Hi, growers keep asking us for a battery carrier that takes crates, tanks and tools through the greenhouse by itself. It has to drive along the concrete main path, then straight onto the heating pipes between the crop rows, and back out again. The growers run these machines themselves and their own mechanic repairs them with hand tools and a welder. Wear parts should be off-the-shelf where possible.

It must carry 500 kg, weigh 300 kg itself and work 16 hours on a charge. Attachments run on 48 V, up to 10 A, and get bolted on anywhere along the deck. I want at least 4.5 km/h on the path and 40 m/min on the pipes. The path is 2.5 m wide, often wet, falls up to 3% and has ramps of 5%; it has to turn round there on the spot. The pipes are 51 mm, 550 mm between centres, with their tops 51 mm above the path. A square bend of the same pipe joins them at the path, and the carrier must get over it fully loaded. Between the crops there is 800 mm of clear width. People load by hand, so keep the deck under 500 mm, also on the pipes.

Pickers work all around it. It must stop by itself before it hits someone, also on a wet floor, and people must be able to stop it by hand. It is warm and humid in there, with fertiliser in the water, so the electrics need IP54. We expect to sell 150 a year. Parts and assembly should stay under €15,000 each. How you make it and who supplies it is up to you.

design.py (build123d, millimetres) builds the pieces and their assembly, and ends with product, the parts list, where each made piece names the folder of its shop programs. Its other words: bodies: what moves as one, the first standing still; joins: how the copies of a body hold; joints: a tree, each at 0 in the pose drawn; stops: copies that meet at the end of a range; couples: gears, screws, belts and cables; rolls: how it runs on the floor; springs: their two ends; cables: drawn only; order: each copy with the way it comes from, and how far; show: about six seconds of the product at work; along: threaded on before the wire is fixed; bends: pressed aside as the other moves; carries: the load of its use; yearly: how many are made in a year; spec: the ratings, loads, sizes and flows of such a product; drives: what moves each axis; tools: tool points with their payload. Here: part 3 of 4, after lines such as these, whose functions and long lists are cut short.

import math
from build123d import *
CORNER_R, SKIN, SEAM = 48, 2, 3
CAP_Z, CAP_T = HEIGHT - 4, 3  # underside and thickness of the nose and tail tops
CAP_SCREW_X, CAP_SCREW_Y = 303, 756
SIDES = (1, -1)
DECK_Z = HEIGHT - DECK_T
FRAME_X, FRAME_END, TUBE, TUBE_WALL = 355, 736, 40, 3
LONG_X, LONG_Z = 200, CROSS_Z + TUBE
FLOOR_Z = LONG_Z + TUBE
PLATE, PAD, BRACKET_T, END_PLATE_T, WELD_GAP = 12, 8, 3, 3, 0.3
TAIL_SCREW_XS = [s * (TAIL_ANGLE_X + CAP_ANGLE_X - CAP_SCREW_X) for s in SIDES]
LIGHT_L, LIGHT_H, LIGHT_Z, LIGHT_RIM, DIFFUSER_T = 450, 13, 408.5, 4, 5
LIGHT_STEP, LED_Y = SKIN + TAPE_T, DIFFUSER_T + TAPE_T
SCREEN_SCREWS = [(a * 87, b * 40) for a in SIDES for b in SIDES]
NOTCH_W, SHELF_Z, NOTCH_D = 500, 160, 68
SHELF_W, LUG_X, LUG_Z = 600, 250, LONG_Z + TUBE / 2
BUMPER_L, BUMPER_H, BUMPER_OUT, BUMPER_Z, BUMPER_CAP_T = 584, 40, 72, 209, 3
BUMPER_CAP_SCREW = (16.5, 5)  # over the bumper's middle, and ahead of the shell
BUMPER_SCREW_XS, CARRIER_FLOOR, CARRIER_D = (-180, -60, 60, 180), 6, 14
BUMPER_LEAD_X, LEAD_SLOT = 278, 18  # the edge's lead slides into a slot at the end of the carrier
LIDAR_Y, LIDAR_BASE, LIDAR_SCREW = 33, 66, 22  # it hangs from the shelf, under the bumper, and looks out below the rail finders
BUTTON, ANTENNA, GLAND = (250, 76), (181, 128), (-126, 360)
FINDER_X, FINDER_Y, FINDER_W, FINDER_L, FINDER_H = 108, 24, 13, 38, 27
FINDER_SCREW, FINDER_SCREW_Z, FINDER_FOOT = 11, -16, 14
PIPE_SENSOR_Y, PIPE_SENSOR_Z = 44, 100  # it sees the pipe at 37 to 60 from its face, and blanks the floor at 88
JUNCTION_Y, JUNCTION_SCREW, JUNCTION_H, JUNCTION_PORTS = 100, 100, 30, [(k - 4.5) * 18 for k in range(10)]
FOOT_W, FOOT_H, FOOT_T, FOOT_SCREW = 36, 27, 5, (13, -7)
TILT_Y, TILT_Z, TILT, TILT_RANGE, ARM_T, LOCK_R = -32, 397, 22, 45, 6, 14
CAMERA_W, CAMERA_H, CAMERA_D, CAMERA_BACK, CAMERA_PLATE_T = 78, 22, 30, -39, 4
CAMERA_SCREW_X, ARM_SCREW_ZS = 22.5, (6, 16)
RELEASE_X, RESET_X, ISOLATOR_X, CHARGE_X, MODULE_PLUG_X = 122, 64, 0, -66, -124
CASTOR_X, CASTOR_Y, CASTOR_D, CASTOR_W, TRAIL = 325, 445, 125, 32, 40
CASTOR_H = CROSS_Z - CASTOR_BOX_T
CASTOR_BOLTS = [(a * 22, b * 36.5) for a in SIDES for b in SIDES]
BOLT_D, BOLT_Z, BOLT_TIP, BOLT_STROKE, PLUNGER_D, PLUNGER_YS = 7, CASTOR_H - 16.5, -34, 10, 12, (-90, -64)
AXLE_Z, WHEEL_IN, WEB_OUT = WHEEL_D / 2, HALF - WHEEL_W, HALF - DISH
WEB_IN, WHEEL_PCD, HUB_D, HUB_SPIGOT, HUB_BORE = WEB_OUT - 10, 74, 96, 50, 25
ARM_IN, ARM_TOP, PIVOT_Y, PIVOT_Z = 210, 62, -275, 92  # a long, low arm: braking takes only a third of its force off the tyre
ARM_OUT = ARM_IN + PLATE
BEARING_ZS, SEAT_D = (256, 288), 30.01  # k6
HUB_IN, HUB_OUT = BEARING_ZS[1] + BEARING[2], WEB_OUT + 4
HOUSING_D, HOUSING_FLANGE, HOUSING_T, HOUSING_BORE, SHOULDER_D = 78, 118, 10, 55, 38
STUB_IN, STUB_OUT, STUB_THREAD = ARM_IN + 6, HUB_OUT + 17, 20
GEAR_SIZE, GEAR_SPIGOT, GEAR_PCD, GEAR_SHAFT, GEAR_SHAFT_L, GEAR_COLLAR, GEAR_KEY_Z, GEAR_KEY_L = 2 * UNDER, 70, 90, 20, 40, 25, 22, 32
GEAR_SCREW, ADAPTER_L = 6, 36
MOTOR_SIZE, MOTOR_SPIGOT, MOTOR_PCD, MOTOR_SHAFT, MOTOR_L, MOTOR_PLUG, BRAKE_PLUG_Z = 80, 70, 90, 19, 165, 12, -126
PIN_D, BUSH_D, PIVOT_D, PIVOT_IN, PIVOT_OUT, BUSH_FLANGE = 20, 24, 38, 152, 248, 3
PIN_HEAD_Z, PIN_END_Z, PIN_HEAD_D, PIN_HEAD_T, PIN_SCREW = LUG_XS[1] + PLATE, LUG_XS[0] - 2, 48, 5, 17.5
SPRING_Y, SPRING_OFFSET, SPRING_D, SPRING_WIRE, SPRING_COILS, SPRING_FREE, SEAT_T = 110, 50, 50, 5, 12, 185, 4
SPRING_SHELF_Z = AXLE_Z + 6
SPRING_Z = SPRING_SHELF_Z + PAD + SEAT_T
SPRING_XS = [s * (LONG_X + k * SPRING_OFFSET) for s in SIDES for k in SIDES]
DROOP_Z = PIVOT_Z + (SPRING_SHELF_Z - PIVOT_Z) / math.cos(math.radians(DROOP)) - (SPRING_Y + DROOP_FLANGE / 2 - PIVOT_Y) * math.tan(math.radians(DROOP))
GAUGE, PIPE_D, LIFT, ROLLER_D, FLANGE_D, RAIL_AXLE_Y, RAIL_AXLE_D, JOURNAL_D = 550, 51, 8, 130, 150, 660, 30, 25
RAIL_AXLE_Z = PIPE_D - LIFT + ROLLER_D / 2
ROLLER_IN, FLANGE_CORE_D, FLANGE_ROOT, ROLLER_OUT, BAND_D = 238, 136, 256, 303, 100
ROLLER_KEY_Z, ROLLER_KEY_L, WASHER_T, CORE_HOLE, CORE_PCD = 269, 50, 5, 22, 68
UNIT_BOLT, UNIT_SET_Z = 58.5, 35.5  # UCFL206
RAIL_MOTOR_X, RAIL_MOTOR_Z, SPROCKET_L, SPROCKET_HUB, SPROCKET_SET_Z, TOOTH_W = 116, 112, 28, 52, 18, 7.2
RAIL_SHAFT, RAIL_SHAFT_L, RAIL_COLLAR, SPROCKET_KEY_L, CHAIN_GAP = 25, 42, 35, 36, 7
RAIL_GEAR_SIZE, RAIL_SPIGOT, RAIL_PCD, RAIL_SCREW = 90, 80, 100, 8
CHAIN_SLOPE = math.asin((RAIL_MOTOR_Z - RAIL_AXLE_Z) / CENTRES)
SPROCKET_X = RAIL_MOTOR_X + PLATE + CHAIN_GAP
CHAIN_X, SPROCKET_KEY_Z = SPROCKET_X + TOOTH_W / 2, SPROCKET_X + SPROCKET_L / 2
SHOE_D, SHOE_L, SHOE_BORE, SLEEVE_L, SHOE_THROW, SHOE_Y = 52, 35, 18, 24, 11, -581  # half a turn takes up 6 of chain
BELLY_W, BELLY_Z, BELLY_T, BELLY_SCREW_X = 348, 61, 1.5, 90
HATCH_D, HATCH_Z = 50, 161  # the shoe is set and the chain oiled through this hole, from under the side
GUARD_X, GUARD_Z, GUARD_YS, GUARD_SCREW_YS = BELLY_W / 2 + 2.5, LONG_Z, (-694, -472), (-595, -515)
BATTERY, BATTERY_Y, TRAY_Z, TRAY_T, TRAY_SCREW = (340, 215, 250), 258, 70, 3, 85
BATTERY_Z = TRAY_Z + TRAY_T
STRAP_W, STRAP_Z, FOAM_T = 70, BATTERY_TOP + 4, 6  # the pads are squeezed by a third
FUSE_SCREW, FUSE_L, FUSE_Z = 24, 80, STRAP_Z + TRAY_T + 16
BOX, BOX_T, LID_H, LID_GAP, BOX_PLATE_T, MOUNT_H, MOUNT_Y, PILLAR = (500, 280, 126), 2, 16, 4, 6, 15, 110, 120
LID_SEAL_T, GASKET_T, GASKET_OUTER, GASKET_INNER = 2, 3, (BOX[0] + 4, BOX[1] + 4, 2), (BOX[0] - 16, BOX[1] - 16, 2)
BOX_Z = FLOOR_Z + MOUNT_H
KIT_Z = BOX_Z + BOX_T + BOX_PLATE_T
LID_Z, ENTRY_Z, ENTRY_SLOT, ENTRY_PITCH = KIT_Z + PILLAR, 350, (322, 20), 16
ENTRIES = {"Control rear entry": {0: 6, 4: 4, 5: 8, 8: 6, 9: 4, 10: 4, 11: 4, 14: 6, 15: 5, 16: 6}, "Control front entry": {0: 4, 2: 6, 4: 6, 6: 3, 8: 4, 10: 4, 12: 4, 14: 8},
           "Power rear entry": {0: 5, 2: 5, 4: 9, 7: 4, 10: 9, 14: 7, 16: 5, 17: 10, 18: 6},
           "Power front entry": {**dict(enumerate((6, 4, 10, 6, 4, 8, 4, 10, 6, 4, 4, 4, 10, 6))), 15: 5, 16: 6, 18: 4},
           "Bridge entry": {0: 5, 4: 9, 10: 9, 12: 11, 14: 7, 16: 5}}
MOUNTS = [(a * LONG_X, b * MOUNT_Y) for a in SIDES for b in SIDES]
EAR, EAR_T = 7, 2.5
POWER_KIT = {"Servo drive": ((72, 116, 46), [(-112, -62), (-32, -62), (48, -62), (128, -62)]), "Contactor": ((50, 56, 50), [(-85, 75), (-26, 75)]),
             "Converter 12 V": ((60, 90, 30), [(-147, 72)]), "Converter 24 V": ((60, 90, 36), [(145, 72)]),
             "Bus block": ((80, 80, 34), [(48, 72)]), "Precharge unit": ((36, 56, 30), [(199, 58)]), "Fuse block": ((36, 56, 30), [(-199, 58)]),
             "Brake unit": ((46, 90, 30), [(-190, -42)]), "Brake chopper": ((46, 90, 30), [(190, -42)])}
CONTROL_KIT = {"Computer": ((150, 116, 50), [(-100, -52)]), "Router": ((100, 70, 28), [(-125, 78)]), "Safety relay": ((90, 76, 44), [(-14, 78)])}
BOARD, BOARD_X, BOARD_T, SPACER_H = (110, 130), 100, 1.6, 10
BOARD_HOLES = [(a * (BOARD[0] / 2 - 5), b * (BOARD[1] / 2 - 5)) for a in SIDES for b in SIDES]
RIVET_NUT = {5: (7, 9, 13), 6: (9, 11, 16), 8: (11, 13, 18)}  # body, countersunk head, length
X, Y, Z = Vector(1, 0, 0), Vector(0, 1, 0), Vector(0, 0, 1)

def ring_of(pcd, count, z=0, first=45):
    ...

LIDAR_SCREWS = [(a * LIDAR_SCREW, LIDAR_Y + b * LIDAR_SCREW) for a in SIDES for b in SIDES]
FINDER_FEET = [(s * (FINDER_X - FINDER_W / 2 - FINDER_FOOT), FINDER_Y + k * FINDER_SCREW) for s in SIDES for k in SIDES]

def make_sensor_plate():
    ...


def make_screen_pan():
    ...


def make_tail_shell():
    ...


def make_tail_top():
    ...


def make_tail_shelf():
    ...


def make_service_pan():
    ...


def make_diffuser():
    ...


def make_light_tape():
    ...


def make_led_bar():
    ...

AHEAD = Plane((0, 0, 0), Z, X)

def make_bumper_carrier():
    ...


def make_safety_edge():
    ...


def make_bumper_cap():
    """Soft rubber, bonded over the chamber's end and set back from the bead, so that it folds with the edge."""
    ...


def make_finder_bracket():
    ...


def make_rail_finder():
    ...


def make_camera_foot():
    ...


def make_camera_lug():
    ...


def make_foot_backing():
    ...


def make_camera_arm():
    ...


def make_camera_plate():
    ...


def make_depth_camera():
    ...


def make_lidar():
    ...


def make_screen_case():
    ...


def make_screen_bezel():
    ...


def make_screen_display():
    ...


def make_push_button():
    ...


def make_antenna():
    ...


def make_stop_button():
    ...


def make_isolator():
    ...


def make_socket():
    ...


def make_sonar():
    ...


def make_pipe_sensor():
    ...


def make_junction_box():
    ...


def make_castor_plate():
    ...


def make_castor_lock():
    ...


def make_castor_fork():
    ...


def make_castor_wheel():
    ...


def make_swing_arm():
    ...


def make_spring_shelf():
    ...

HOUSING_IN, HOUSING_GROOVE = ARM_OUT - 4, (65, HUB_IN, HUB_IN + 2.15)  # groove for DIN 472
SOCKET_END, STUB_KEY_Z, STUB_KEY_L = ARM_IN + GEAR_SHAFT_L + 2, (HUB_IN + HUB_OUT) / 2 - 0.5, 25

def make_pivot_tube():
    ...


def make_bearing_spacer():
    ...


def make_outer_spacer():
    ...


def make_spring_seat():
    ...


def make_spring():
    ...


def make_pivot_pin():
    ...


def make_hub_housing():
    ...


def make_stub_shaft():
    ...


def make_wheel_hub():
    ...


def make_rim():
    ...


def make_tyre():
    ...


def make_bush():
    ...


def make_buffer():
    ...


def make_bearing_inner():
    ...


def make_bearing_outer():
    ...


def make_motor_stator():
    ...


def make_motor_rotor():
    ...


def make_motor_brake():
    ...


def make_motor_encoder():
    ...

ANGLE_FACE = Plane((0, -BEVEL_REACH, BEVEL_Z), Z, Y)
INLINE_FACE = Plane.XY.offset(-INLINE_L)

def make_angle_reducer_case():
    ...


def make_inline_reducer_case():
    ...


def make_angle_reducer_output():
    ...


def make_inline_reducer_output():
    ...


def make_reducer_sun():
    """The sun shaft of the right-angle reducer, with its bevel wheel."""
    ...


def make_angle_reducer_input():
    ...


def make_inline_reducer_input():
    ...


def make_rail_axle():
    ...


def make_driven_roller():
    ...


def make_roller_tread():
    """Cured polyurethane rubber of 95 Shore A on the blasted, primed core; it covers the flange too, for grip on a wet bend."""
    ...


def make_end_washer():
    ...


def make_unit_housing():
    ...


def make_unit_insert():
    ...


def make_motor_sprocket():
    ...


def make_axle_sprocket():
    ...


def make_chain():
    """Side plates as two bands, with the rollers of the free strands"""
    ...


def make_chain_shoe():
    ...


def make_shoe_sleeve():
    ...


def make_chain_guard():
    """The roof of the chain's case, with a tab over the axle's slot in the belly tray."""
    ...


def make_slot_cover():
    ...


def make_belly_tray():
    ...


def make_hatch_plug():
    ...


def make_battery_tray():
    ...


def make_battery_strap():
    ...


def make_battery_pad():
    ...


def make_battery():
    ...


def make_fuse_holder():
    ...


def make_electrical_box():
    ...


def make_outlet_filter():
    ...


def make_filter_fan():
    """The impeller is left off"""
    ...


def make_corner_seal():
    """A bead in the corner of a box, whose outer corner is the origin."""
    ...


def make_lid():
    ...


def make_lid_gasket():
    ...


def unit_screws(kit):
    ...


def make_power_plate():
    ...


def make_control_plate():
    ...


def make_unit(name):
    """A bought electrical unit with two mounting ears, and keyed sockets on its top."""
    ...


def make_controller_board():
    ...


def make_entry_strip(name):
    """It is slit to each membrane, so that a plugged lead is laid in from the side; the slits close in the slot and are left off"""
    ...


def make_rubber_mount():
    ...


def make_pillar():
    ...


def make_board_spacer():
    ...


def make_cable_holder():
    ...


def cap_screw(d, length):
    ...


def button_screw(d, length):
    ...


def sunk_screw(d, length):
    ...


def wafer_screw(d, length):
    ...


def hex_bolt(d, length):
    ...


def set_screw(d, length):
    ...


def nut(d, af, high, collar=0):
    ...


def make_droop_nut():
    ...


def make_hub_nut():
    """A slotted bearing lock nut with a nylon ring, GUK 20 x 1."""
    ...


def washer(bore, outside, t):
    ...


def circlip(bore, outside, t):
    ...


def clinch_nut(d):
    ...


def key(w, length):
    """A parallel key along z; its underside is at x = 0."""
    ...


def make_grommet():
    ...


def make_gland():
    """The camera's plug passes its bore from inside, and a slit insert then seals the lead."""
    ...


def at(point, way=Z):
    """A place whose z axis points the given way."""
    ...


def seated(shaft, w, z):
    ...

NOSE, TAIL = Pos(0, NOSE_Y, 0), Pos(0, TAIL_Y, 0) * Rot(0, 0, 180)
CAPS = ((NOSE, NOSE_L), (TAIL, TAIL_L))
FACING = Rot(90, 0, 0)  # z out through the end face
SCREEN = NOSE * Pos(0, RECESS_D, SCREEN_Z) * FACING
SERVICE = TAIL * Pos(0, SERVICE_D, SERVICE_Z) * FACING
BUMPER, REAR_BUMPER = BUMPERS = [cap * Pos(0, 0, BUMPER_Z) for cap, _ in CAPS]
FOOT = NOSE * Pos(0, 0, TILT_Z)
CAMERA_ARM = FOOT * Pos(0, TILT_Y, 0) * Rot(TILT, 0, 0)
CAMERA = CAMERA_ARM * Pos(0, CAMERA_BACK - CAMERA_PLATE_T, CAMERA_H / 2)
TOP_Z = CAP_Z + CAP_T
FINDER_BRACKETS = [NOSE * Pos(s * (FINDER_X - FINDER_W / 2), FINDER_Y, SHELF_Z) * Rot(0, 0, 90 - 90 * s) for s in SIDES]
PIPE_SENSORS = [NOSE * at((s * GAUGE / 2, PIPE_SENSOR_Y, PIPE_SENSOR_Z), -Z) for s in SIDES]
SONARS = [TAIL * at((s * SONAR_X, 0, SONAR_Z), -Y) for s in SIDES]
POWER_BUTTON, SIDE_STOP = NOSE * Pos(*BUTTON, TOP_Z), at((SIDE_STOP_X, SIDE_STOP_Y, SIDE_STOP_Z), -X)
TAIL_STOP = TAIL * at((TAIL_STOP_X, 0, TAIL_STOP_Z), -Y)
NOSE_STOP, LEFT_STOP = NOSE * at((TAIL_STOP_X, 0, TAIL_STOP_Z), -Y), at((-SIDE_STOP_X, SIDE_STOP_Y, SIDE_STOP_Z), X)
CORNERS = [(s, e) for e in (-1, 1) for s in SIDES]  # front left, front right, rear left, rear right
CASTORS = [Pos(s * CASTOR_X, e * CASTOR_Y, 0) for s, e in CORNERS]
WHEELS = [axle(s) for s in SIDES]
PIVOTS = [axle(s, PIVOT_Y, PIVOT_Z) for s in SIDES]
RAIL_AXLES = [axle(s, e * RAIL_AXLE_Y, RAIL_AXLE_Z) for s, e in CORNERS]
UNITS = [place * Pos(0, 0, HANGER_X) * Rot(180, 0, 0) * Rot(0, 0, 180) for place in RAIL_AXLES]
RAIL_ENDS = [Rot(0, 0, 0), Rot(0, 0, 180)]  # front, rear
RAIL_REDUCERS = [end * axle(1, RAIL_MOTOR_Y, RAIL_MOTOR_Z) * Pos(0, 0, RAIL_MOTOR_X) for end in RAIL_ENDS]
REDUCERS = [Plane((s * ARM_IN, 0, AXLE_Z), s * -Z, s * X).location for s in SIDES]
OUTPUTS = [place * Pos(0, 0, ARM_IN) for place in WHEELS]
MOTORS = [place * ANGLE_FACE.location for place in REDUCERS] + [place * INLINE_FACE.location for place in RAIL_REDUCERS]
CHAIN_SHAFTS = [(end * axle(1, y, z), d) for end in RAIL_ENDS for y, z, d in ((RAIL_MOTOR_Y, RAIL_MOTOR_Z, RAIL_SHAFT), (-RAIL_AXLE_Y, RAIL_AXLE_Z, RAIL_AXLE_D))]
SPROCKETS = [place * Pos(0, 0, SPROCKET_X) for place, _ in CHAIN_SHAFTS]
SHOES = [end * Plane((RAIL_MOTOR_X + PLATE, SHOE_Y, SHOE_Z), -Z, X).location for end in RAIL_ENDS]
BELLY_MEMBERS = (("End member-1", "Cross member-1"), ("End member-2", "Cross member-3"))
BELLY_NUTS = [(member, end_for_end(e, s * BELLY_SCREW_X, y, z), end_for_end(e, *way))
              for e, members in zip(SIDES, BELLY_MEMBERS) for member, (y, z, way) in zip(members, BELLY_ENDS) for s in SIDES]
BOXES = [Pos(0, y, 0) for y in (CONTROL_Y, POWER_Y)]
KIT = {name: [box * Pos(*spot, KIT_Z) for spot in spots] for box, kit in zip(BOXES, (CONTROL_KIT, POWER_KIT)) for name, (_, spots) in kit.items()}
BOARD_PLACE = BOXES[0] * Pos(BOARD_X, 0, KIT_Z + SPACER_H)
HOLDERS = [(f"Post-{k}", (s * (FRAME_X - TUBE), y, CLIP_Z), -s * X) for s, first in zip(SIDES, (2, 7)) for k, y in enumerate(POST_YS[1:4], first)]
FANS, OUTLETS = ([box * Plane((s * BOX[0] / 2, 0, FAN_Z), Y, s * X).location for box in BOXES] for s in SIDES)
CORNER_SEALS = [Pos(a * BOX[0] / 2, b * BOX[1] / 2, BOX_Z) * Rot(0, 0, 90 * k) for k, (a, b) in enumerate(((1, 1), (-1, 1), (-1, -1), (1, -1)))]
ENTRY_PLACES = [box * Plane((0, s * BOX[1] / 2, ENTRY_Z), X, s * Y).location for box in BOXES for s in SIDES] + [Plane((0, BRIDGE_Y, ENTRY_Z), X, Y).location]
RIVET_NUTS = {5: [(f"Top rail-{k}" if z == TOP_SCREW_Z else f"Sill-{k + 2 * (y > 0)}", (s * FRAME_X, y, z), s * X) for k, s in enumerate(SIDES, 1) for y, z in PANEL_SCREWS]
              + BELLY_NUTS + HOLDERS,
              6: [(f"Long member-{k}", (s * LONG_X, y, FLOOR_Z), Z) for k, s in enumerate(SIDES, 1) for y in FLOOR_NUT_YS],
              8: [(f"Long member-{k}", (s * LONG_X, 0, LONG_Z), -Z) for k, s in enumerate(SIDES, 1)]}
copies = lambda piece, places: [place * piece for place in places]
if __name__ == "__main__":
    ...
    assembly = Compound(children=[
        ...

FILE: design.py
        *copies(make_sensor_plate(), [NOSE * Pos(s * GAUGE / 2, PIPE_SENSOR_Y, PIPE_SENSOR_Z) for s in SIDES]),  # Sensor plate
        SCREEN * Pos(0, 0, -SKIN) * make_screen_pan(),  # Screen pan-1
        TAIL * make_tail_shell(),  # Tail shell-1
        TAIL * Pos(0, 0, CAP_Z) * make_tail_top(),  # Tail top-1
        TAIL * Pos(0, 0, SHELF_Z) * make_tail_shelf(),  # Tail shelf-1
        SERVICE * Pos(0, 0, -SKIN) * make_service_pan(),  # Service pan-1
        *copies(wafer_screw(6, 12), [Pos(s * CAP_SCREW_X, -CAP_SCREW_Y, TOP_Z) for s in SIDES]),  # Top screw
        *copies(cap_screw(6, 12), [at((x, FRAME_END - TUBE_WALL, DECK_Z - TUBE / 2), -Y) for x in TAIL_SCREW_XS]),  # Tail screw
        *copies(clinch_nut(6), [at((s * LUG_X, e * (FRAME_END + SKIN), LUG_Z), e * Y) for s, e in CORNERS]),  # Lug nut
        *copies(cap_screw(6, 12), [at((s * LUG_X, e * (FRAME_END - TUBE_WALL), LUG_Z), -e * Y) for s, e in CORNERS]),  # Lug screw
        *copies(clinch_nut(4), [cap * at((s * JUNCTION_SCREW, JUNCTION_Y, SHELF_Z), -Z) for cap, _ in CAPS for s in SIDES]),  # Junction nut
        *copies(make_junction_box(), [cap * Pos(0, JUNCTION_Y, SHELF_Z + SKIN) for cap, _ in CAPS]),  # Junction box
        *copies(cap_screw(4, 10), [cap * Pos(s * JUNCTION_SCREW, JUNCTION_Y, SHELF_Z + SKIN + 4) for cap, _ in CAPS for s in SIDES]),  # Junction screw
        NOSE * Pos(0, 0, LIGHT_Z) * FACING * make_diffuser(),  # Light diffuser-1
        *copies(make_light_tape(), [NOSE * Pos(0, y, LIGHT_Z) * FACING for y in (SKIN, DIFFUSER_T)]),  # Light tape
        NOSE * Pos(0, LED_Y, LIGHT_Z) * FACING * make_led_bar(),  # LED bar-1
        SCREEN * make_screen_case(),  # Screen case-1
        SCREEN * make_screen_bezel(),  # Screen bezel-1
        SCREEN * make_screen_display(),  # Screen display-1
        *copies(cap_screw(3, 6), [SCREEN * at((*spot, -SKIN), -Z) for spot in SCREEN_SCREWS]),  # Screen screw
        NOSE * Pos(0, LIDAR_Y, SHELF_Z) * Rot(180, 0, 0) * make_lidar(),  # Lidar-1
        *copies(cap_screw(4, 10), [NOSE * Pos(*spot, SHELF_Z + SKIN) for spot in LIDAR_SCREWS]),  # Lidar screw
        *copies(make_bumper_carrier(), BUMPERS),  # Bumper carrier
        *copies(make_safety_edge(), BUMPERS),  # Safety edge
        *copies(make_bumper_cap(), [place * AHEAD.offset(x).location for place in BUMPERS for x in (BUMPER_L / 2, -BUMPER_L / 2 - BUMPER_CAP_T)]),  # Bumper cap
        *copies(button_screw(3, 10), [place * at((s * (BUMPER_L / 2 + BUMPER_CAP_T), -BUMPER_CAP_SCREW[1], BUMPER_CAP_SCREW[0]), s * X) for place in BUMPERS for s in SIDES]),  # Bumper cap screw
        *copies(cap_screw(5, 8), [place * at((x, SKIN, 0), Y) for place in BUMPERS for x in BUMPER_SCREW_XS]),  # Bumper screw
        *copies(make_finder_bracket(), FINDER_BRACKETS),  # Finder bracket
        *copies(make_rail_finder(), [NOSE * Pos(s * FINDER_X, FINDER_Y, SHELF_Z) for s in SIDES]),  # Rail finder

        *copies(cap_screw(3, 10), [place * at((-SKIN, k * FINDER_SCREW, FINDER_SCREW_Z), -X) for place in FINDER_BRACKETS for k in SIDES]),  # Finder screw
        *copies(clinch_nut(4), [NOSE * Pos(*spot, SHELF_Z + SKIN) for spot in FINDER_FEET]),  # Bracket nut
        *copies(button_screw(4, 8), [NOSE * at((*spot, SHELF_Z - SKIN), -Z) for spot in FINDER_FEET]),  # Bracket screw
        FOOT * make_camera_foot(),  # Camera foot-1
        FOOT * make_camera_lug(),  # Camera lug-1
        FOOT * Pos(0, SKIN, 0) * make_foot_backing(),  # Foot backing-1
        *copies(cap_screw(4, 12), [FOOT * at((s * FOOT_SCREW[0], -FOOT_T, FOOT_SCREW[1]), -Y) for s in SIDES]),  # Foot screw
        CAMERA_ARM * make_camera_arm(),  # Camera arm-1
        CAMERA_ARM * Pos(0, CAMERA_BACK, 0) * make_camera_plate(),  # Camera plate-1
        *copies(sunk_screw(3, 10), [CAMERA_ARM * at((0, CAMERA_BACK - CAMERA_PLATE_T, z), -Y) for z in ARM_SCREW_ZS]),  # Arm screw
        CAMERA * make_depth_camera(),  # Depth camera-1
        *copies(button_screw(3, 10), [CAMERA * at((s * CAMERA_SCREW_X, CAMERA_PLATE_T, 0), Y) for s in SIDES]),  # Camera screw
        FOOT * at((-ARM_T / 2, TILT_Y + LOCK_R, 0), -X) * cap_screw(4, 10),  # Lock screw-1
        FOOT * at((ARM_T / 2 + FOOT_T, TILT_Y, 0), X) * cap_screw(4, 18),  # Tilt screw-1
        FOOT * at((-ARM_T / 2, TILT_Y, 0), -X) * nut(4, 7, 3.2, 1.8),  # Tilt nut-1
        NOSE * at((GLAND[0], 0, GLAND[1]), -Y) * make_gland(),  # Cable gland-1
        NOSE * at((GLAND[0], SKIN, GLAND[1]), Y) * nut(16, 20, 5),  # Gland nut-1
        *copies(make_grommet(), [NOSE * Pos(s * GAUGE / 2, PIPE_SENSOR_Y, SHELF_Z + SKIN) for s in SIDES] + [place * at((BUMPER_LEAD_X, SKIN, 0), Y) for place in BUMPERS]),  # Grommet
        NOSE * Pos(*ANTENNA, TOP_Z) * make_antenna(),  # Antenna-1
        NOSE * at((*ANTENNA, CAP_Z), -Z) * nut(6, 10, 3),  # Antenna nut-1
        *copies(make_push_button(), [POWER_BUTTON, SERVICE * Pos(RESET_X, 0, 0)]),  # Push button
        *copies(make_stop_button(), [TAIL_STOP, SIDE_STOP, NOSE_STOP, LEFT_STOP]),  # Stop button
        *copies(nut(22, 26, 4), [place * at((0, 0, -t), -Z) for place, t in ((POWER_BUTTON, CAP_T), (SERVICE * Pos(RESET_X, 0, 0), SKIN), (TAIL_STOP, SKIN), (SIDE_STOP, BRACKET_T), (NOSE_STOP, SKIN), (LEFT_STOP, BRACKET_T))]),  # Button nut
        SERVICE * Pos(ISOLATOR_X, 0, 0) * make_isolator(),  # Isolator-1
        SERVICE * Pos(CHARGE_X, 0, 0) * make_socket(),  # Charge socket-1
        SERVICE * Pos(MODULE_PLUG_X, 0, 0) * make_socket(),  # Module socket-1
        SERVICE * Pos(RELEASE_X, 0, 0) * make_socket(),  # Release socket-1
        *copies(make_sonar(), SONARS),  # Ultrasonic sensor
        *copies(make_pipe_sensor(), PIPE_SENSORS),  # Pipe sensor
        *copies(nut(30, 36, 5), [place * at((0, 0, -SKIN), -Z) for place in (*(SERVICE * Pos(x, 0, 0) for x in (ISOLATOR_X, CHARGE_X, MODULE_PLUG_X, RELEASE_X)), *SONARS)]),  # Panel nut
        *copies(nut(18, 24, 4), [place * at((0, 0, -BRACKET_T), -Z) for place in PIPE_SENSORS]),  # Sensor nut
        # castors
        *copies(make_castor_plate(), CASTORS),  # Castor plate
        *copies(make_castor_fork(), CASTORS),  # Castor fork
        *copies(make_castor_lock(), [place * at((0, 0, BOLT_Z), Y) for place in CASTORS]),  # Castor lock
        *copies(make_castor_wheel(), [place * at((0, TRAIL, CASTOR_D / 2), X) for place in CASTORS]),  # Castor wheel
        *copies(hex_bolt(8, 14), [place * at((*spot, CASTOR_H - 5), -Z) for place in CASTORS for spot in CASTOR_BOLTS]),  # Castor bolt
        # floor drives
        *copies(make_swing_arm(), [Pos(x, 0, AXLE_Z) for x in (ARM_IN, -ARM_OUT)]),  # Swing arm
        *copies(make_pivot_tube(), PIVOTS),  # Pivot tube
        *copies(make_spring_shelf(), [Pos(s * LONG_X, SPRING_Y, SPRING_SHELF_Z) for s in SIDES]),  # Spring shelf
        *copies(make_bush(), [place * at((0, 0, z), way) for place in PIVOTS for z, way in ((PIVOT_OUT, Z), (PIVOT_IN, -Z))]),  # Pivot bush
        *copies(make_pivot_pin(), PIVOTS),  # Pivot pin
        *copies(cap_screw(6, 16), [place * Pos(PIN_SCREW, 0, PIN_HEAD_Z + PIN_HEAD_T) for place in PIVOTS]),  # Pin screw
        *copies(make_buffer(), [Pos(s * LONG_X, 0, LONG_Z) for s in SIDES]),  # Bump buffer
        *copies(make_spring(), [Pos(x, SPRING_Y, SPRING_Z) for x in SPRING_XS]),  # Spring
        *copies(make_spring_seat(), [at((x, SPRING_Y, z), way) for z, way in ((SPRING_SHELF_Z + PAD, Z), (FLOOR_Z, -Z)) for x in SPRING_XS]),  # Spring seat
        *copies(hex_bolt(12, 190), [Pos(x, SPRING_Y, FLOOR_Z + PLATE) for x in SPRING_XS]),  # Droop bolt
        *copies(make_droop_nut(), [at((x, SPRING_Y, DROOP_Z), -Z) for x in SPRING_XS]),  # Droop nut
        *copies(make_hub_housing(), WHEELS),  # Hub housing
        *copies(make_bearing_outer(), [place * Pos(0, 0, z) for place in WHEELS for z in BEARING_ZS]),  # Hub bearing outer
        *copies(make_bearing_inner(), [place * Pos(0, 0, z) for place in WHEELS for z in BEARING_ZS]),  # Hub bearing inner
        *copies(make_bearing_spacer(), WHEELS),  # Bearing spacer
        *copies(make_outer_spacer(), WHEELS),  # Outer spacer
        *copies(circlip(54, HOUSING_GROOVE[0], 2), [place * Pos(0, 0, HUB_IN) for place in WHEELS]),  # Bore circlip
        *copies(make_stub_shaft(), WHEELS),  # Stub shaft
        *copies(key(8, STUB_KEY_L), [place * seated(HUB_BORE, 8, STUB_KEY_Z) for place in WHEELS]),  # Hub key
        *copies(make_wheel_hub(), WHEELS),  # Wheel hub
        *copies(washer(21, 37, 3), [place * Pos(0, 0, HUB_OUT) for place in WHEELS]),  # Hub washer
        *copies(make_hub_nut(), [place * Pos(0, 0, HUB_OUT + 3) for place in WHEELS]),  # Hub nut
        *copies(make_rim(), WHEELS),  # Rim
        *copies(make_tyre(), WHEELS),  # Tyre
        *copies(cap_screw(8, 20), [place * Pos(spot) for place in WHEELS for spot in ring_of(WHEEL_PCD, 5, WEB_OUT, 0)]),  # Wheel screw
        *copies(cap_screw(GEAR_SCREW, 35), [place * Pos(spot) for place in WHEELS for spot in ring_of(GEAR_PCD, 4, ARM_OUT + HOUSING_T)]),  # Housing screw
        *copies(make_angle_reducer_case(), REDUCERS),  # Floor reducer case
        *copies(make_angle_reducer_output(), OUTPUTS),  # Floor reducer output
        *copies(make_reducer_sun(), REDUCERS),  # Floor reducer sun
        *copies(make_angle_reducer_input(), MOTORS[:2]),  # Floor reducer input
        *copies(key(6, GEAR_KEY_L), [place * seated(GEAR_SHAFT, 6, GEAR_KEY_Z) for place in OUTPUTS]),  # Reducer key
        *copies(make_motor_stator(), MOTORS),  # Motor stator
        *copies(make_motor_rotor(), MOTORS),  # Motor rotor
        *copies(make_motor_brake(), MOTORS),  # Motor brake
        *copies(make_motor_encoder(), MOTORS),  # Motor encoder
        *copies(cap_screw(6, 20), [place * at(spot, -Z) for place in MOTORS for spot in ring_of(MOTOR_PCD, 4, -10)]),  # Motor screw
        # rail gear
        *copies(make_inline_reducer_case(), RAIL_REDUCERS),  # Rail reducer case
        *copies(make_inline_reducer_output(), RAIL_REDUCERS),  # Rail reducer output
        *copies(make_inline_reducer_input(), MOTORS[2:]),  # Rail reducer input
        *copies(sunk_screw(RAIL_SCREW, 25), [place * Pos(spot) for place in RAIL_REDUCERS for spot in ring_of(RAIL_PCD, 4, PLATE)]),  # Reducer screw
        *copies(make_rail_axle(), RAIL_AXLES[::3]),  # Rail axle
        *copies(make_unit_housing(), UNITS),  # Axle bearing housing
        *copies(make_unit_insert(), UNITS),  # Axle bearing insert
        *copies(set_screw(6, 6), [place * at((RAIL_AXLE_D / 2 + 6, 0, UNIT_SET_Z), X) for place in UNITS]),  # Insert set screw
        *copies(washer(15, 28, 2.5), [place * Pos(0, k * UNIT_BOLT, 13) for place in UNITS for k in SIDES]),  # Bearing washer
        *copies(hex_bolt(14, 30), [place * Pos(0, k * UNIT_BOLT, 15.5) for place in UNITS for k in SIDES]),  # Bearing bolt
        *copies(key(8, ROLLER_KEY_L), [place * seated(JOURNAL_D, 8, ROLLER_KEY_Z) for place in RAIL_AXLES]),  # Roller key
        *copies(make_driven_roller(), RAIL_AXLES),  # Driven roller
        *copies(make_roller_tread(), RAIL_AXLES),  # Roller tread
        *copies(make_end_washer(), RAIL_AXLES),  # End washer
        *copies(cap_screw(10, 25), [place * Pos(0, 0, ROLLER_OUT + WASHER_T) for place in RAIL_AXLES]),  # Roller screw
        *copies(key(8, SPROCKET_KEY_L), [place * seated(d, 8, SPROCKET_KEY_Z) for place, d in CHAIN_SHAFTS]),  # Sprocket key
        *copies(make_motor_sprocket(), SPROCKETS[::2]),  # Motor sprocket
        *copies(make_axle_sprocket(), SPROCKETS[1::2]),  # Axle sprocket
        *copies(set_screw(6, 8), [place * at((0, d / 2 + 8, SPROCKET_X + SPROCKET_SET_Z), Y) for place, d in CHAIN_SHAFTS]),  # Sprocket set screw
        *copies(make_chain(), [end * Pos(CHAIN_X, -RAIL_AXLE_Y, RAIL_AXLE_Z) * Rot(math.degrees(CHAIN_SLOPE), 0, 0) for end in RAIL_ENDS]),  # Chain
        *copies(make_chain_shoe(), SHOES),  # Chain shoe
        *copies(make_shoe_sleeve(), [place * Pos(SHOE_THROW, 0, 0) for place in SHOES]),  # Shoe sleeve
        *copies(make_chain_guard(), RAIL_ENDS),  # Chain guard
        *copies(button_screw(5, 10), [end * Pos(RAIL_MOTOR_X + PLATE / 2, y, GUARD_Z + BELLY_T) for end in RAIL_ENDS for y in GUARD_SCREW_YS]),  # Guard screw
        *copies(cap_screw(10, 35), [place * Pos(SHOE_THROW, 0, SLEEVE_L) for place in SHOES]),  # Shoe screw
        *copies(make_belly_tray(), RAIL_ENDS),  # Belly tray
        *copies(make_slot_cover(), [end * Pos(RAIL_MOTOR_X - 3, -RAIL_AXLE_Y, BELLY_Z + BELLY_T) for end in RAIL_ENDS]),  # Slot cover
        *copies(button_screw(5, 16), [at(spot + way * BELLY_T, way) for _, spot, way in BELLY_NUTS]),  # Belly screw
        *copies(make_hatch_plug(), [end * at((BELLY_W / 2, SHOE_Y, HATCH_Z), X) for end in RAIL_ENDS]),  # Hatch plug
        # battery and electrics
        Pos(0, BATTERY_Y, 0) * make_battery_tray(),  # Battery tray-1
        Pos(0, BATTERY_Y, BATTERY_Z) * make_battery(),  # Battery-1
        Pos(0, BATTERY_Y, 0) * make_battery_strap(),  # Battery strap-1
        *copies(make_battery_pad(), [Pos(s * 100, BATTERY_Y, STRAP_Z) for s in SIDES]),  # Battery pad
        *copies(cap_screw(6, 22), [Pos(s * LONG_X, BATTERY_Y + k * TRAY_SCREW, FLOOR_Z + TRAY_T * (1 if k else 2)) for k in (-1, 1, 0) for s in SIDES]),  # Tray screw
        Pos(0, BATTERY_Y, STRAP_Z + TRAY_T) * make_fuse_holder(),  # Fuse holder-1
        *copies(cap_screw(3, 10), [Pos(s * FUSE_SCREW, BATTERY_Y, STRAP_Z + TRAY_T + 5.5) for s in SIDES]),  # Fuse screw
        *copies(make_rubber_mount(), [box * Pos(*spot, FLOOR_Z) for box in BOXES for spot in MOUNTS]),  # Rubber mount
        *copies(make_electrical_box(), [box * Pos(0, 0, BOX_Z) for box in BOXES]),  # Electrical box
        *copies(make_corner_seal(), [box * corner for box in BOXES for corner in CORNER_SEALS]),  # Corner seal
        *copies(make_filter_fan(), FANS),  # Filter fan
        *copies(make_outlet_filter(), OUTLETS),  # Outlet filter
        ENTRY_PLACES[0] * make_entry_strip("Control rear entry"),  # Control rear entry-1
        ENTRY_PLACES[1] * make_entry_strip("Control front entry"),  # Control front entry-1
        ENTRY_PLACES[2] * make_entry_strip("Power rear entry"),  # Power rear entry-1
        ENTRY_PLACES[3] * make_entry_strip("Power front entry"),  # Power front entry-1
        ENTRY_PLACES[4] * make_entry_strip("Bridge entry"),  # Bridge entry-1
        BOXES[0] * Pos(0, 0, BOX_Z + BOX_T) * make_control_plate(),  # Control plate-1
        BOXES[1] * Pos(0, 0, BOX_Z + BOX_T) * make_power_plate(),  # Power plate-1
        *copies(make_pillar(), [box * Pos(*spot, KIT_Z) for box in BOXES for spot in MOUNTS]),  # Pillar
        *copies(make_lid(), [box * Pos(0, 0, LID_Z + BOX_T) * Rot(180, 0, 0) for box in BOXES]),  # Lid
        *copies(make_lid_gasket(), [box * Pos(0, 0, LID_Z - GASKET_T) for box in BOXES]),  # Lid gasket
        *copies(washer(6, 16, LID_SEAL_T), [box * Pos(*spot, LID_Z + BOX_T) for box in BOXES for spot in MOUNTS]),  # Lid screw seal
        *copies(button_screw(6, 12), [box * Pos(*spot, LID_Z + BOX_T + LID_SEAL_T) for box in BOXES for spot in MOUNTS]),  # Lid screw
        *copies(make_unit("Computer"), KIT["Computer"]),  # Computer
        *copies(make_unit("Router"), KIT["Router"]),  # Router
        *copies(make_unit("Safety relay"), KIT["Safety relay"]),  # Safety relay
        *copies(make_unit("Servo drive"), KIT["Servo drive"]),  # Servo drive
        *copies(make_unit("Contactor"), KIT["Contactor"]),  # Contactor
        *copies(make_unit("Converter 12 V"), KIT["Converter 12 V"]),  # Converter 12 V
        *copies(make_unit("Converter 24 V"), KIT["Converter 24 V"]),  # Converter 24 V
        *copies(make_unit("Bus block"), KIT["Bus block"]),  # Bus block
        *copies(make_unit("Precharge unit"), KIT["Precharge unit"]),  # Precharge unit
        *copies(make_unit("Fuse block"), KIT["Fuse block"]),  # Fuse block
        *copies(make_unit("Brake unit"), KIT["Brake unit"]),  # Brake unit
        *copies(make_unit("Brake chopper"), KIT["Brake chopper"]),  # Brake chopper
        *copies(cap_screw(4, 8), [box * Pos(*spot, KIT_Z + EAR_T) for box, kit in zip(BOXES, (CONTROL_KIT, POWER_KIT)) for spot in unit_screws(kit)]),  # Unit screw
        *copies(make_board_spacer(), [BOARD_PLACE * Pos(*spot, -SPACER_H) for spot in BOARD_HOLES]),  # Board spacer
        BOARD_PLACE * make_controller_board(),  # Controller board-1
        *copies(cap_screw(3, 6), [BOARD_PLACE * Pos(*spot, BOARD_T) for spot in BOARD_HOLES]),  # Board screw
        *copies(make_cable_holder(), [Plane(spot, Z, way).location for _, spot, way in HOLDERS]),  # Cable holder
    ])


# ======== The product
def made(name, material, finish, **more):
    return {name: {"folder": name.lower().replace(" ", "_"), "material": material, "finish": finish, **more}}


def bought(name, what, finish=None, grams=None, material=None, threads=None, **more):
    given = {"bought": what, "finish": finish, "grams": grams, "material": material, "threads": threads, **more}
    return {name: {word: value for word, value in given.items() if value is not None}}


def thread(male, d, pitch, start, way, length):
    return {"male": male, "d": d, "pitch": pitch, "from": list(Vector(start)), "to": list(Vector(start) + Vector(way) * length)}


def tapped(d, pitch, spots, way, length):
    return [thread(False, d, pitch, spot, way, length) for spot in spots]


def barrel(d, pitch, length):
    return [thread(True, d, pitch, (0, 0, 0), -Z, length)]


def reducer_threads(screw, pitch, pcd, face):
    return tapped(screw, pitch, ring_of(pcd, 4), -Z, 17) + tapped(6, 1, [face.from_local_coords(p) for p in ring_of(MOTOR_PCD, 4)], face.z_dir, 14)


S235, S355, DC01, C45, SHEET_ALU, BAR_ALU = "mild steel S235", "structural steel S355", "steel DC01", "steel C45", "aluminium 5052-H32", "aluminium 6061-T6"
BODY_GREY, DECK_GREY, BLACK, PLASTIC, ZINC = "#4b505b paint", "#c3c5cc paint", "#17181b paint", "#17181c plastic", "zinc steel"
MOTOR = "brushless servo motor 48 V 750 W, 2.4 N m at 3000 rpm, frame 80, IP65, with 24 V brake on its own plug and 17-bit encoder"
FLOOR_REDUCER = "right-angle planetary reducer 20:1, frame 80, 110 N m, with clamp hub"
RAIL_REDUCER = "planetary reducer 25:1, frame 90, 150 N m, with clamp hub, shaft 25 x 42 in taper roller bearings for 5 kN at its middle"
CASTOR, TOUCHSCREEN = "swivel castor 125 x 32, 300 kg, plate 92 x 62, with solenoid direction lock 24 V 2 W", "7 inch panel touchscreen 12 V 6 W, IP65"
HUB_BEARING, FLANGE_UNIT = "ball bearing 6206-2RS, 30 x 62 x 16", "flange bearing unit UCFL206"
FRAME_PIECES = ("Top rail", "Long member", "Sill", "Deck beam", "End beam", "Cross member", "End member", "Outrigger", "Post", "Cap angle", "Top ledge",
                "Castor box", "Axle hanger", "Pivot lug", "Rail motor plate", "Stop bracket", "Rail end plate", "Sill end plate", "Module strip")
SCREWS = {"Panel screw": "ISO7380 M5x16", "Deck screw": "ISO10642 M4x10", "Seam screw": "ISO10642 M3x8"}
BRIGHT_SCREWS = {"Bumper cap screw": "ISO7380 M3x10", "Foot screw": "ISO4762 M4x12", "Lock screw": "ISO4762 M4x10", "Tilt screw": "ISO4762 M4x18"}
HARDWARE = {"Lug nut": "CLINCH M6", "Lug screw": "ISO4762 M6x12", "Tail screw": "ISO4762 M6x12", "Pin screw": "ISO4762 M6x16", "Junction nut": "CLINCH M4", "Junction screw": "ISO4762 M4x10", "Screen screw": "ISO4762 M3x6",
            "Lidar screw": "ISO4762 M4x10", "Bumper screw": "ISO4762 M5x8", "Finder screw": "ISO4762 M3x10", "Bracket nut": "CLINCH M4",
            "Bracket screw": "ISO7380 M4x8", "Arm screw": "ISO10642 M3x10", "Camera screw": "ISO7380 M3x10",
            "Tilt nut": "ISO10511 M4", "Antenna nut": "ISO4035 M6", "Castor bolt": "ISO4017 M8x14",
            "Droop bolt": "ISO4017 M12x190", "Hub washer": "ISO7089 M20", "Wheel screw": "ISO4762 M8x20",
            "Housing screw": "ISO4762 M6x35", "Motor screw": "ISO4762 M6x20", "Reducer screw": "ISO10642 M8x25", "Insert set screw": "ISO4026 M6x6", "Bearing bolt": "ISO4017 M14x30", "Bearing washer": "ISO7089 M14",
            "Roller screw": "ISO4762 M10x25", "Sprocket set screw": "ISO4026 M6x8", "Shoe screw": "ISO4762 M10x35", "Belly screw": "ISO7380 M5x16", "Guard screw": "ISO7380 M5x10", "Tray screw": "ISO4762 M6x22",
            "Fuse screw": "ISO4762 M3x10", "Lid screw": "ISO7380 M6x12", "Unit screw": "ISO4762 M4x8", "Board screw": "ISO4762 M3x6"}
PIECES = [
    *(made(name, S235, BLACK) for name in (*FRAME_PIECES, "Pivot tube", "Spring shelf", "Battery tray", "Battery strap", "Camera foot", "Camera lug")),
    *(made(name, DC01, BLACK) for name in ("Belly tray", "Slot cover", "Chain guard", "Cable bridge")),
    made("Swing arm", S355, BLACK), made("Foot backing", S235, BODY_GREY), made("Tyre", "rubber NR", "#35363a rubber"), made("Roller tread", "rubber PU", "#b5732a rubber"),
    *(made(name, SHEET_ALU, DECK_GREY) for name in ("Front deck", "Middle deck", "Rear deck")),
    *(made(name, S235, DECK_GREY) for name in ("Nose top", "Tail top")),  # masked from their shells, they take the deck's colour
    *(made(name, DC01, BODY_GREY) for name in ("Side panel", "Nose shell", "Nose shelf", "Recess wall", "Sensor plate", "Screen pan", "Tail shell", "Tail shelf", "Service pan")),
    *(made(name, C45, "blackened steel") for name in ("Pivot pin", "Bearing spacer", "Outer spacer")),
    *(made(name, C45, ZINC) for name in ("Hub housing", "Stub shaft", "Wheel hub", "Rail axle", "Driven roller", "End washer")),
    *(made(name, "PA6", "#e9e7df plastic") for name in ("Spring seat", "Chain shoe")),
    *(made(name, SHEET_ALU, BLACK) for name in ("Electrical box", "Lid")),
    *(made(name, BAR_ALU, "aluminium") for name in ("Control plate", "Power plate", "Camera arm", "Camera plate")),
    made("Spring plate", S235, BLACK, threads=tapped(12, 1.75, [(s * SPRING_OFFSET, 0, 0) for s in SIDES], Z, PLATE)),
    made("Rim", BAR_ALU, "#e8e9ea paint"), made("Finder bracket", DC01, ZINC), made("Spring", "spring steel", BLACK),
    made("Light diffuser", "PC", "#cfd0e6 plastic"), made("Bumper carrier", "aluminium 6063-T6", "#22252c paint"), made("Bumper cap", "rubber EPDM", "black rubber"),
    made("Lid gasket", "foam", "black rubber"), made("Controller board", "FR4", "green plastic"),
    *(bought(name, what, "blackened steel") for name, what in SCREWS.items()), *(bought(name, what) for name, what in HARDWARE.items()),
    *(bought(name, what, "stainless steel") for name, what in BRIGHT_SCREWS.items()),
    bought("Top screw", "wafer-head socket screw M6x12", "stainless steel", 5, "steel", barrel(6, 1, 12)),
    bought("Cable gland", "GLAND M16", "#e6e6e6 plastic"),
    bought("Gland nut", "gland lock nut M16x1.5", ZINC, 5, "brass", tapped(16, 1.5, [(0, 0, 0)], Z, 5)),
    bought("Sensor nut", "panel nut M18x1", ZINC, 7, "brass", tapped(18, 1, [(0, 0, 0)], Z, 4)),
    bought("Button nut", "panel nut M22x1", ZINC, 6, "brass", tapped(22, 1, [(0, 0, 0)], Z, 4)),
    bought("Panel nut", "panel nut M30x1.5", ZINC, 16, "brass", tapped(30, 1.5, [(0, 0, 0)], Z, 5)),
    bought("Hub nut", "self-locking bearing nut GUK M20x1, 32 x 9.6", ZINC, 28, "steel", tapped(STUB_THREAD, 1, [(0, 0, 0)], Z, 9.6)),
    bought("Droop nut", "nylon-insert flange lock nut DIN 6926 M12", ZINC, 22, "steel", tapped(12, 1.75, [(0, 0, 0)], Z, 16)),
    bought("Bore circlip", "circlip DIN 472 62 x 2", "blackened steel", 12, "spring steel", flexible=True),
    bought("Hub key", "parallel key DIN 6885 A 8 x 7 x 25", "steel", 10, "steel"),
    bought("Roller key", "parallel key DIN 6885 A 8 x 7 x 50", "steel", 21, "steel"),
    bought("Reducer key", "parallel key DIN 6885 A 6 x 6 x 32", "steel", 9, "steel"),
    bought("Sprocket key", "parallel key DIN 6885 A 8 x 7 x 36", "steel", 15, "steel"),
    bought("Pivot bush", "flanged sintered bronze bush 20 x 24 x 20", "bronze", 42, "sintered bronze"),
    bought("Bump buffer", "rubber buffer 40 x 30 with M8 stud", "black rubber", 70, "rubber", [thread(True, 8, 1.25, (0, 0, 0), Z, 23)]),
    bought("Rubber mount", "anti-vibration mount 25 x 15 with two M6 studs", "black rubber", 24, "rubber", [*barrel(6, 1, 18), thread(True, 6, 1, (0, 0, MOUNT_H), Z, 18)]),
    bought("Pillar", "hexagon spacer M6 x 120, female both ends", "aluminium", 26, "aluminium", [*tapped(6, 1, [(0, 0, 0)], Z, 14), *tapped(6, 1, [(0, 0, PILLAR)], -Z, 14)]),
    bought("Board spacer", "hexagon spacer M3 x 10, male-female", "brass", 2, "brass", [*barrel(3, 0.5, 5), *tapped(3, 0.5, [(0, 0, SPACER_H)], -Z, 6)]),
    bought("Cable holder", "screw-in cable holder M5", PLASTIC, 5, "PA6", barrel(5, 0.8, 14)),
    *(bought(name, f"slit snap-in cable entry grommet for plugged leads, IP54, 19 membranes, pierced for the {name.lower()}", "black rubber", 55, "rubber") for name in ENTRIES),
    *(bought(f"Rivet nut M{d}", f"countersunk rivet nut M{d}", ZINC, d - 3, "steel", tapped(d, pitch, [(0, 0, -RIVET_NUT[d][2])], Z, 1.4 * d)) for d, pitch in ((5, 0.8), (6, 1), (8, 1.25))),
    bought("Lid screw seal", "EPDM sealing washer 6 x 16 on a stainless steel backing, captive on its screw", "black rubber", 2, "rubber EPDM"),
    bought("Corner seal", "polyurethane seam sealant", "#8a8d92 rubber", 3, "rubber"),
    bought("Light tape", "double-sided acrylic foam tape 3 x 1, laid round the diffuser's rim", "#8a8d92 rubber", 2, "foam"),
    bought("Battery pad", "self-adhesive foam pad 100 x 60 x 6", "black rubber", 6, "foam"),
    bought("Hub bearing outer", HUB_BEARING, "steel", 135, "bearing steel"), bought("Hub bearing inner", HUB_BEARING, "steel", 65, "bearing steel"),
    bought("Axle bearing housing", FLANGE_UNIT, "#2d4a6b paint", 620, "cast iron"),
    bought("Axle bearing insert", FLANGE_UNIT, "steel", 310, "bearing steel", tapped(6, 1, [(15, 0, UNIT_SET_Z)], X, 7)),
    bought("Shoe sleeve", "knurled steel compression limiter 18 x 11 x 24", ZINC, 30, "steel"),
    bought("Grommet", "slit push-in grommet for a 16 mm hole", "black rubber", 2, "rubber"),
    bought("Hatch plug", "blanking grommet for a 50 mm hole", "black rubber", 8, "rubber"),
    bought("Filter fan", "snap-in filter fan 24 V 1.5 W, 15 m3/h, with louvre and foam gasket, IP54", PLASTIC, 110, "ABS"),
    bought("Outlet filter", "snap-in outlet filter with louvre and foam gasket, IP54", PLASTIC, 35, "ABS"),
    bought("Castor plate", CASTOR, ZINC, 580, "steel"), bought("Castor lock", CASTOR, "steel", 32, "steel"),
    bought("Castor fork", CASTOR, "#26282d paint", 620, "steel"), bought("Castor wheel", CASTOR, "#e4e4df plastic", 480, "PA6"),
    bought("Motor stator", MOTOR, BLACK, 2000, "aluminium"), bought("Motor rotor", MOTOR, "steel", 850, "steel"),
    bought("Motor brake", MOTOR, BLACK, 600, "steel"), bought("Motor encoder", MOTOR, PLASTIC, 180, "aluminium"),
    bought("Floor reducer case", FLOOR_REDUCER, "aluminium", 3300, "steel", reducer_threads(GEAR_SCREW, 1, GEAR_PCD, ANGLE_FACE)), bought("Floor reducer output", FLOOR_REDUCER, "steel", 850, "steel"),
    bought("Floor reducer sun", FLOOR_REDUCER, "steel", 230, "steel"), bought("Floor reducer input", FLOOR_REDUCER, "steel", 350, "steel"),
    bought("Rail reducer case", RAIL_REDUCER, "aluminium", 2700, "steel", reducer_threads(RAIL_SCREW, 1.25, RAIL_PCD, INLINE_FACE)), bought("Rail reducer output", RAIL_REDUCER, "steel", 1050, "steel"),

    bought("Rail reducer input", RAIL_REDUCER, "steel", 240, "steel"),
    bought("Motor sprocket", "sprocket 08B-1, 17 teeth, bore 25 with keyway", "blackened steel", 430, "steel", tapped(6, 1, [(0, RAIL_SHAFT / 2, SPROCKET_SET_Z)], Y, (SPROCKET_HUB - RAIL_SHAFT) / 2)),
    bought("Axle sprocket", "sprocket 08B-1, 17 teeth, bore 30 with keyway", "blackened steel", 385, "steel", tapped(6, 1, [(0, RAIL_AXLE_D / 2, SPROCKET_SET_Z)], Y, (SPROCKET_HUB - RAIL_AXLE_D) / 2)),
    bought("Chain", "roller chain 08B-1, 42 links, with connecting link", "steel", 370, "steel"),
    bought("Battery", "sealed LiFePO4 battery pack 48 V 60 Ah, IP65, with BMS protection, thermistors, CAN, wake input and fused charging port", BLACK, 33000, "steel"),
    bought("Fuse holder", "sealed fuse holder with 80 A fuse, 58 V DC, IP67", PLASTIC, 110, "PA6"),
    bought("Isolator", "sealed battery isolator switch 48 V 100 A, IP67", "#c0281e plastic", 190, "PA6", barrel(30, 1.5, 44)),
    bought("Charge socket", "sealed charging socket 58 V 40 A with pilot contact and cap", PLASTIC, 80, "PA6", barrel(30, 1.5, 35)),
    bought("Module socket", "sealed module socket 48 V 10 A and CAN, with cap", PLASTIC, 80, "PA6", barrel(30, 1.5, 35)),
    bought("Release socket", "sealed brake release socket 24 V 3 A, with cap", PLASTIC, 80, "PA6", barrel(30, 1.5, 35)),
    bought("Stop button", "emergency stop button 22 mm, two NC contacts, 24 V, IP65", "#c0281e plastic", 60, "PA6", barrel(22, 1, 33)),
    bought("Push button", "flat stainless push button 22 mm, two NO contacts, 24 V, IP67", "stainless steel", 35, "stainless steel", barrel(22, 1, 29)),
    bought("Antenna", "2.4 GHz stub antenna, bulkhead mount", PLASTIC, 6, "ABS", barrel(6, 1, 11)),
    bought("Ultrasonic sensor", "safety ultrasonic sensor M30, 24 V 1 W, range 1.5 m, two OSSD outputs and a warning output, IP67", PLASTIC, 90, "PBT", barrel(30, 1.5, 47)),
    bought("Pipe sensor", "photoelectric sensor M18 with background suppression, set to 70 mm, 24 V 0.5 W, IP67", "chrome", 45, "brass", barrel(18, 1, 33)),
    bought("Rail finder", "laser distance sensor 24 V 1 W, IP67", PLASTIC, 25, "ABS", tapped(3, 0.5, [(-FINDER_W / 2, s * FINDER_SCREW, FINDER_SCREW_Z) for s in SIDES], X, FINDER_W)),
    bought("Junction box", "sensor junction box, ten M12 sockets, 24 V, IP67", PLASTIC, 180, "PBT"),
    bought("Lidar", "2D safety lidar 24 V 4 W, switched protective fields to 3 m on two OSSD outputs, Ethernet, IP65", PLASTIC, 280, "aluminium", tapped(4, 0.7, [(x, y - LIDAR_Y, 0) for x, y in LIDAR_SCREWS], Z, 9)),
    bought("Depth camera", "depth camera, USB 5 V 2.5 W, IP65", "#23262e plastic", 75, "aluminium", tapped(3, 0.5, [(s * CAMERA_SCREW_X, 0, 0) for s in SIDES], -Y, 7)),
    bought("Screen case", TOUCHSCREEN, "aluminium", 420, "aluminium", tapped(3, 0.5, [(*spot, 0) for spot in SCREEN_SCREWS], Z, 5.5)),
    bought("Screen bezel", TOUCHSCREEN, PLASTIC, 30, "glass"), bought("Screen display", TOUCHSCREEN, "#909b9e plastic", 90, "glass"),
    bought("LED bar", "LED bar 24 V 5 W in an aluminium channel, IP65", "aluminium", 110, "aluminium"),
    bought("Safety edge", "rubber safety edge 40 x 60 with contact strip, 8.2 kOhm, switching within 8 of its 42 stroke, 584 long", "#272a33 rubber", 620, "rubber EPDM"),
    bought("Computer", "fanless computer 12 V 25 W, with Ethernet, USB and RS-232", "aluminium", 1200, "aluminium"),
    bought("Router", "wireless router with remote-control receiver, 12 V 4 W", PLASTIC, 220, "aluminium"),
    bought("Safety relay", "configurable two-channel safety controller 24 V 4 W, with inputs for stop buttons, two safety edges, OSSDs and mirror contacts, "
           "speed and ramp monitoring (SS1) of four axes, and three output pairs: one instant, two delayed", "#d9b514 plastic", 380, "PA6"),
    bought("Servo drive", "servo drive 48 V, 25 A, 70 A peak, CANopen, with quick-stop input, two-channel STO, brake signal and encoder echo", BLACK, 620, "aluminium"),
    bought("Contactor", "DC contactor 48 V 100 A, coil 24 V 2 W, with mirror contact", PLASTIC, 260, "PA6"),
    bought("Converter 12 V", "DC-DC converter 48 V to 12 V, 8 A, with fused output", "aluminium", 290, "aluminium"),
    bought("Converter 24 V", "DC-DC converter 48 V to 24 V, 12 A, with three fused outputs", "aluminium", 420, "aluminium"),
    bought("Bus block", "fused distribution block 58 V 125 A, four ways of 40 A and one each of 15 A, 10 A and 3 A, with minus bar", "#8a8d92 plastic", 300, "PA6"),
    bought("Fuse block", "blade fuse block 58 V, ways of 10 A, 5 A and 3 A, with minus bar", PLASTIC, 80, "PA6"),
    bought("Brake unit", "brake relay module 24 V, quick-stop relay, two force-guided relays in series, four brake outputs with a diode-coupled release input behind the relays", "#d9b514 plastic", 140, "PA6"),
    bought("Brake chopper", "shunt regulator 57 V with built-in resistor 3 Ohm, 1 kJ a stop", "aluminium", 260, "aluminium"),
    bought("Precharge unit", "precharge controller 24 V with relay and resistor 22 Ohm, two coil outputs that close at 95% of the pack's voltage, time-out 1 s", "#c9a34a paint", 90, "aluminium"),
]


def named(piece, *numbers):
    return [f"{piece}-{k}" for k in numbers]


def several(piece, count, batch=0):
    """The copies of one batch, where the piece comes in batches of count."""
    return named(piece, *range(batch * count + 1, (batch + 1) * count + 1))


def each(number, *pieces):
    return [f"{piece}-{number}" for piece in pieces]


def put(names, way=None, travel=60, **more):
    names = [names] if isinstance(names, str) else names
    return {"put": names, **({"from": list(way), "travel": travel} if way is not None else {}), **more}


def group(name, *steps):
    return {"group": name, "steps": list(steps)}


def hinge(name, on, moves, point, axis=X, **more):
    return {"name": name, "type": "hinge", "on": on, "moves": moves, "at": list(point), "axis": list(axis), **more}


def pairs(kind, first, others):
    return [[first, other, kind] for other in others]


HANDS, CORNER_NAMES = ("left", "right"), ("front left", "front right", "rear left", "rear right")  # the vehicle's left is +x
bodies, joints, couples, drives, stops, springs, joins, order = {"frame": []}, [], [], [], [], [], [], []

# The frame is MIG-welded in a jig, then drilled, tapped and coated, and its rivet nuts are set.
order += [put(several("Long member", 2)), put(several("Cross member", 3), -Z), put("End member-1", -Y), put("End member-2", Y), put(several("Outrigger", 2), Z),
          put(named("Sill", 1, 3), X), put(named("Sill", 2, 4), -X), put(several("Castor box", 4), -Z), put(several("Pivot lug", 4), -Z),
          put(several("Axle hanger", 4), -Z, 180), put(several("Rail motor plate", 2), -Z), put(several("Spring plate", 2), Z), put(several("Post", 10), Z), put(several("Top rail", 2), Z),
          put("Stop bracket-1", X, 50), put("Stop bracket-2", -X, 50), put(several("Deck beam", 3) + several("End beam", 2) + ["Cable bridge-1"], Z), put(several("Module strip", 2), Y, 2 * FRAME_END),
          put(named("Rail end plate", 1, 2) + named("Sill end plate", 1, 2, 7, 8), -Y, 10),
          put(named("Rail end plate", 3, 4) + named("Sill end plate", 3, 4, 5, 6), Y, 10), put(named("Cap angle", 1, 2) + ["Top ledge-1"], -Y), put("Top ledge-2", Y)]
joins += [[f"Rail motor plate-{k}", member, "weld"] for k, members in enumerate(BELLY_MEMBERS, 1) for member in members] + pairs("weld", "Stop bracket-1", ["Sill-2", "Top rail-2"]) + pairs("weld", "Stop bracket-2", ["Sill-1", "Top rail-1"])
nuts = [(f"Rivet nut M{d}-{k}", member, way) for d, places in RIVET_NUTS.items() for k, (member, _, way) in enumerate(places, 1)]
joins += [[copy, member, "crimp"] for copy, member, _ in nuts]
order += [put([copy for copy, _, facing in nuts if facing == way], way, 20) for way in (X, -X, Y, -Y, Z, -Z)]
for k in (1, 2):
    front, rear, posts = k, k + 2, several("Post", 5, k - 1)
    joins += pairs("weld", f"Long member-{k}", several("Cross member", 3) + several("End member", 2) + each(k, "Outrigger", "Spring plate") + named("Axle hanger", front, rear))
    joins += pairs("weld", f"Sill-{front}", [*named("Cross member", 1, 2), "End member-1", f"Castor box-{front}", *posts[:3]])
    joins += pairs("weld", f"Sill-{rear}", ["Cross member-3", "End member-2", f"Outrigger-{k}", f"Castor box-{rear}", *posts[3:]])
    joins += pairs("weld", f"Top rail-{k}", posts + several("Deck beam", 3) + several("End beam", 2) + each(k, "Cap angle", "Module strip") + ["Cable bridge-1"])
    joins += [[*each(k, "End beam", "Top ledge"), "weld"]]
    joins += pairs("weld", "Cross member-2", several("Pivot lug", 2, k - 1)) + pairs("weld", f"Top rail-{k}", named("Rail end plate", front, rear))
    joins += [[f"Sill-{j}", plate, "weld"] for j in (front, rear) for plate in named("Sill end plate", j, j + 4)]

# Castors
for k, (name, place) in enumerate(zip(CORNER_NAMES, CASTORS), 1):
    bodies |= {f"{name} fork": [f"Castor fork-{k}"], f"{name} castor wheel": [f"Castor wheel-{k}"], f"{name} bolt": [f"Castor lock-{k}"]}
    joints += [hinge(f"{name} swivel", "frame", f"{name} fork", place.position, Z),
               hinge(f"{name} castor", f"{name} fork", f"{name} castor wheel", (place * Pos(0, TRAIL, CASTOR_D / 2)).position),
               {"name": f"{name} lock", "type": "slide", "on": "frame", "moves": f"{name} bolt", "at": list(place.position + (0, BOLT_TIP, BOLT_Z)), "axis": list(Y), "range": [0, BOLT_STROKE]}]
    drives += [{"joint": f"{name} lock", "by": each(k, "Castor plate", "Castor lock"), "rated": 3, "peak": 8, "speed": 100}]
    order += [put(each(k, "Castor plate", "Castor fork", "Castor wheel", "Castor lock"), -Z, 120)]
order += [put([f"Castor bolt-{4 * k + j}" for k in range(4) for j in js], path=[[0, 0, -15], [50 * s, 0, 0], [0, 0, -120]]) for s, js in zip(SIDES, ((1, 2), (3, 4)))]
order += [put(several("Bump buffer", 2), -Z, 30)]
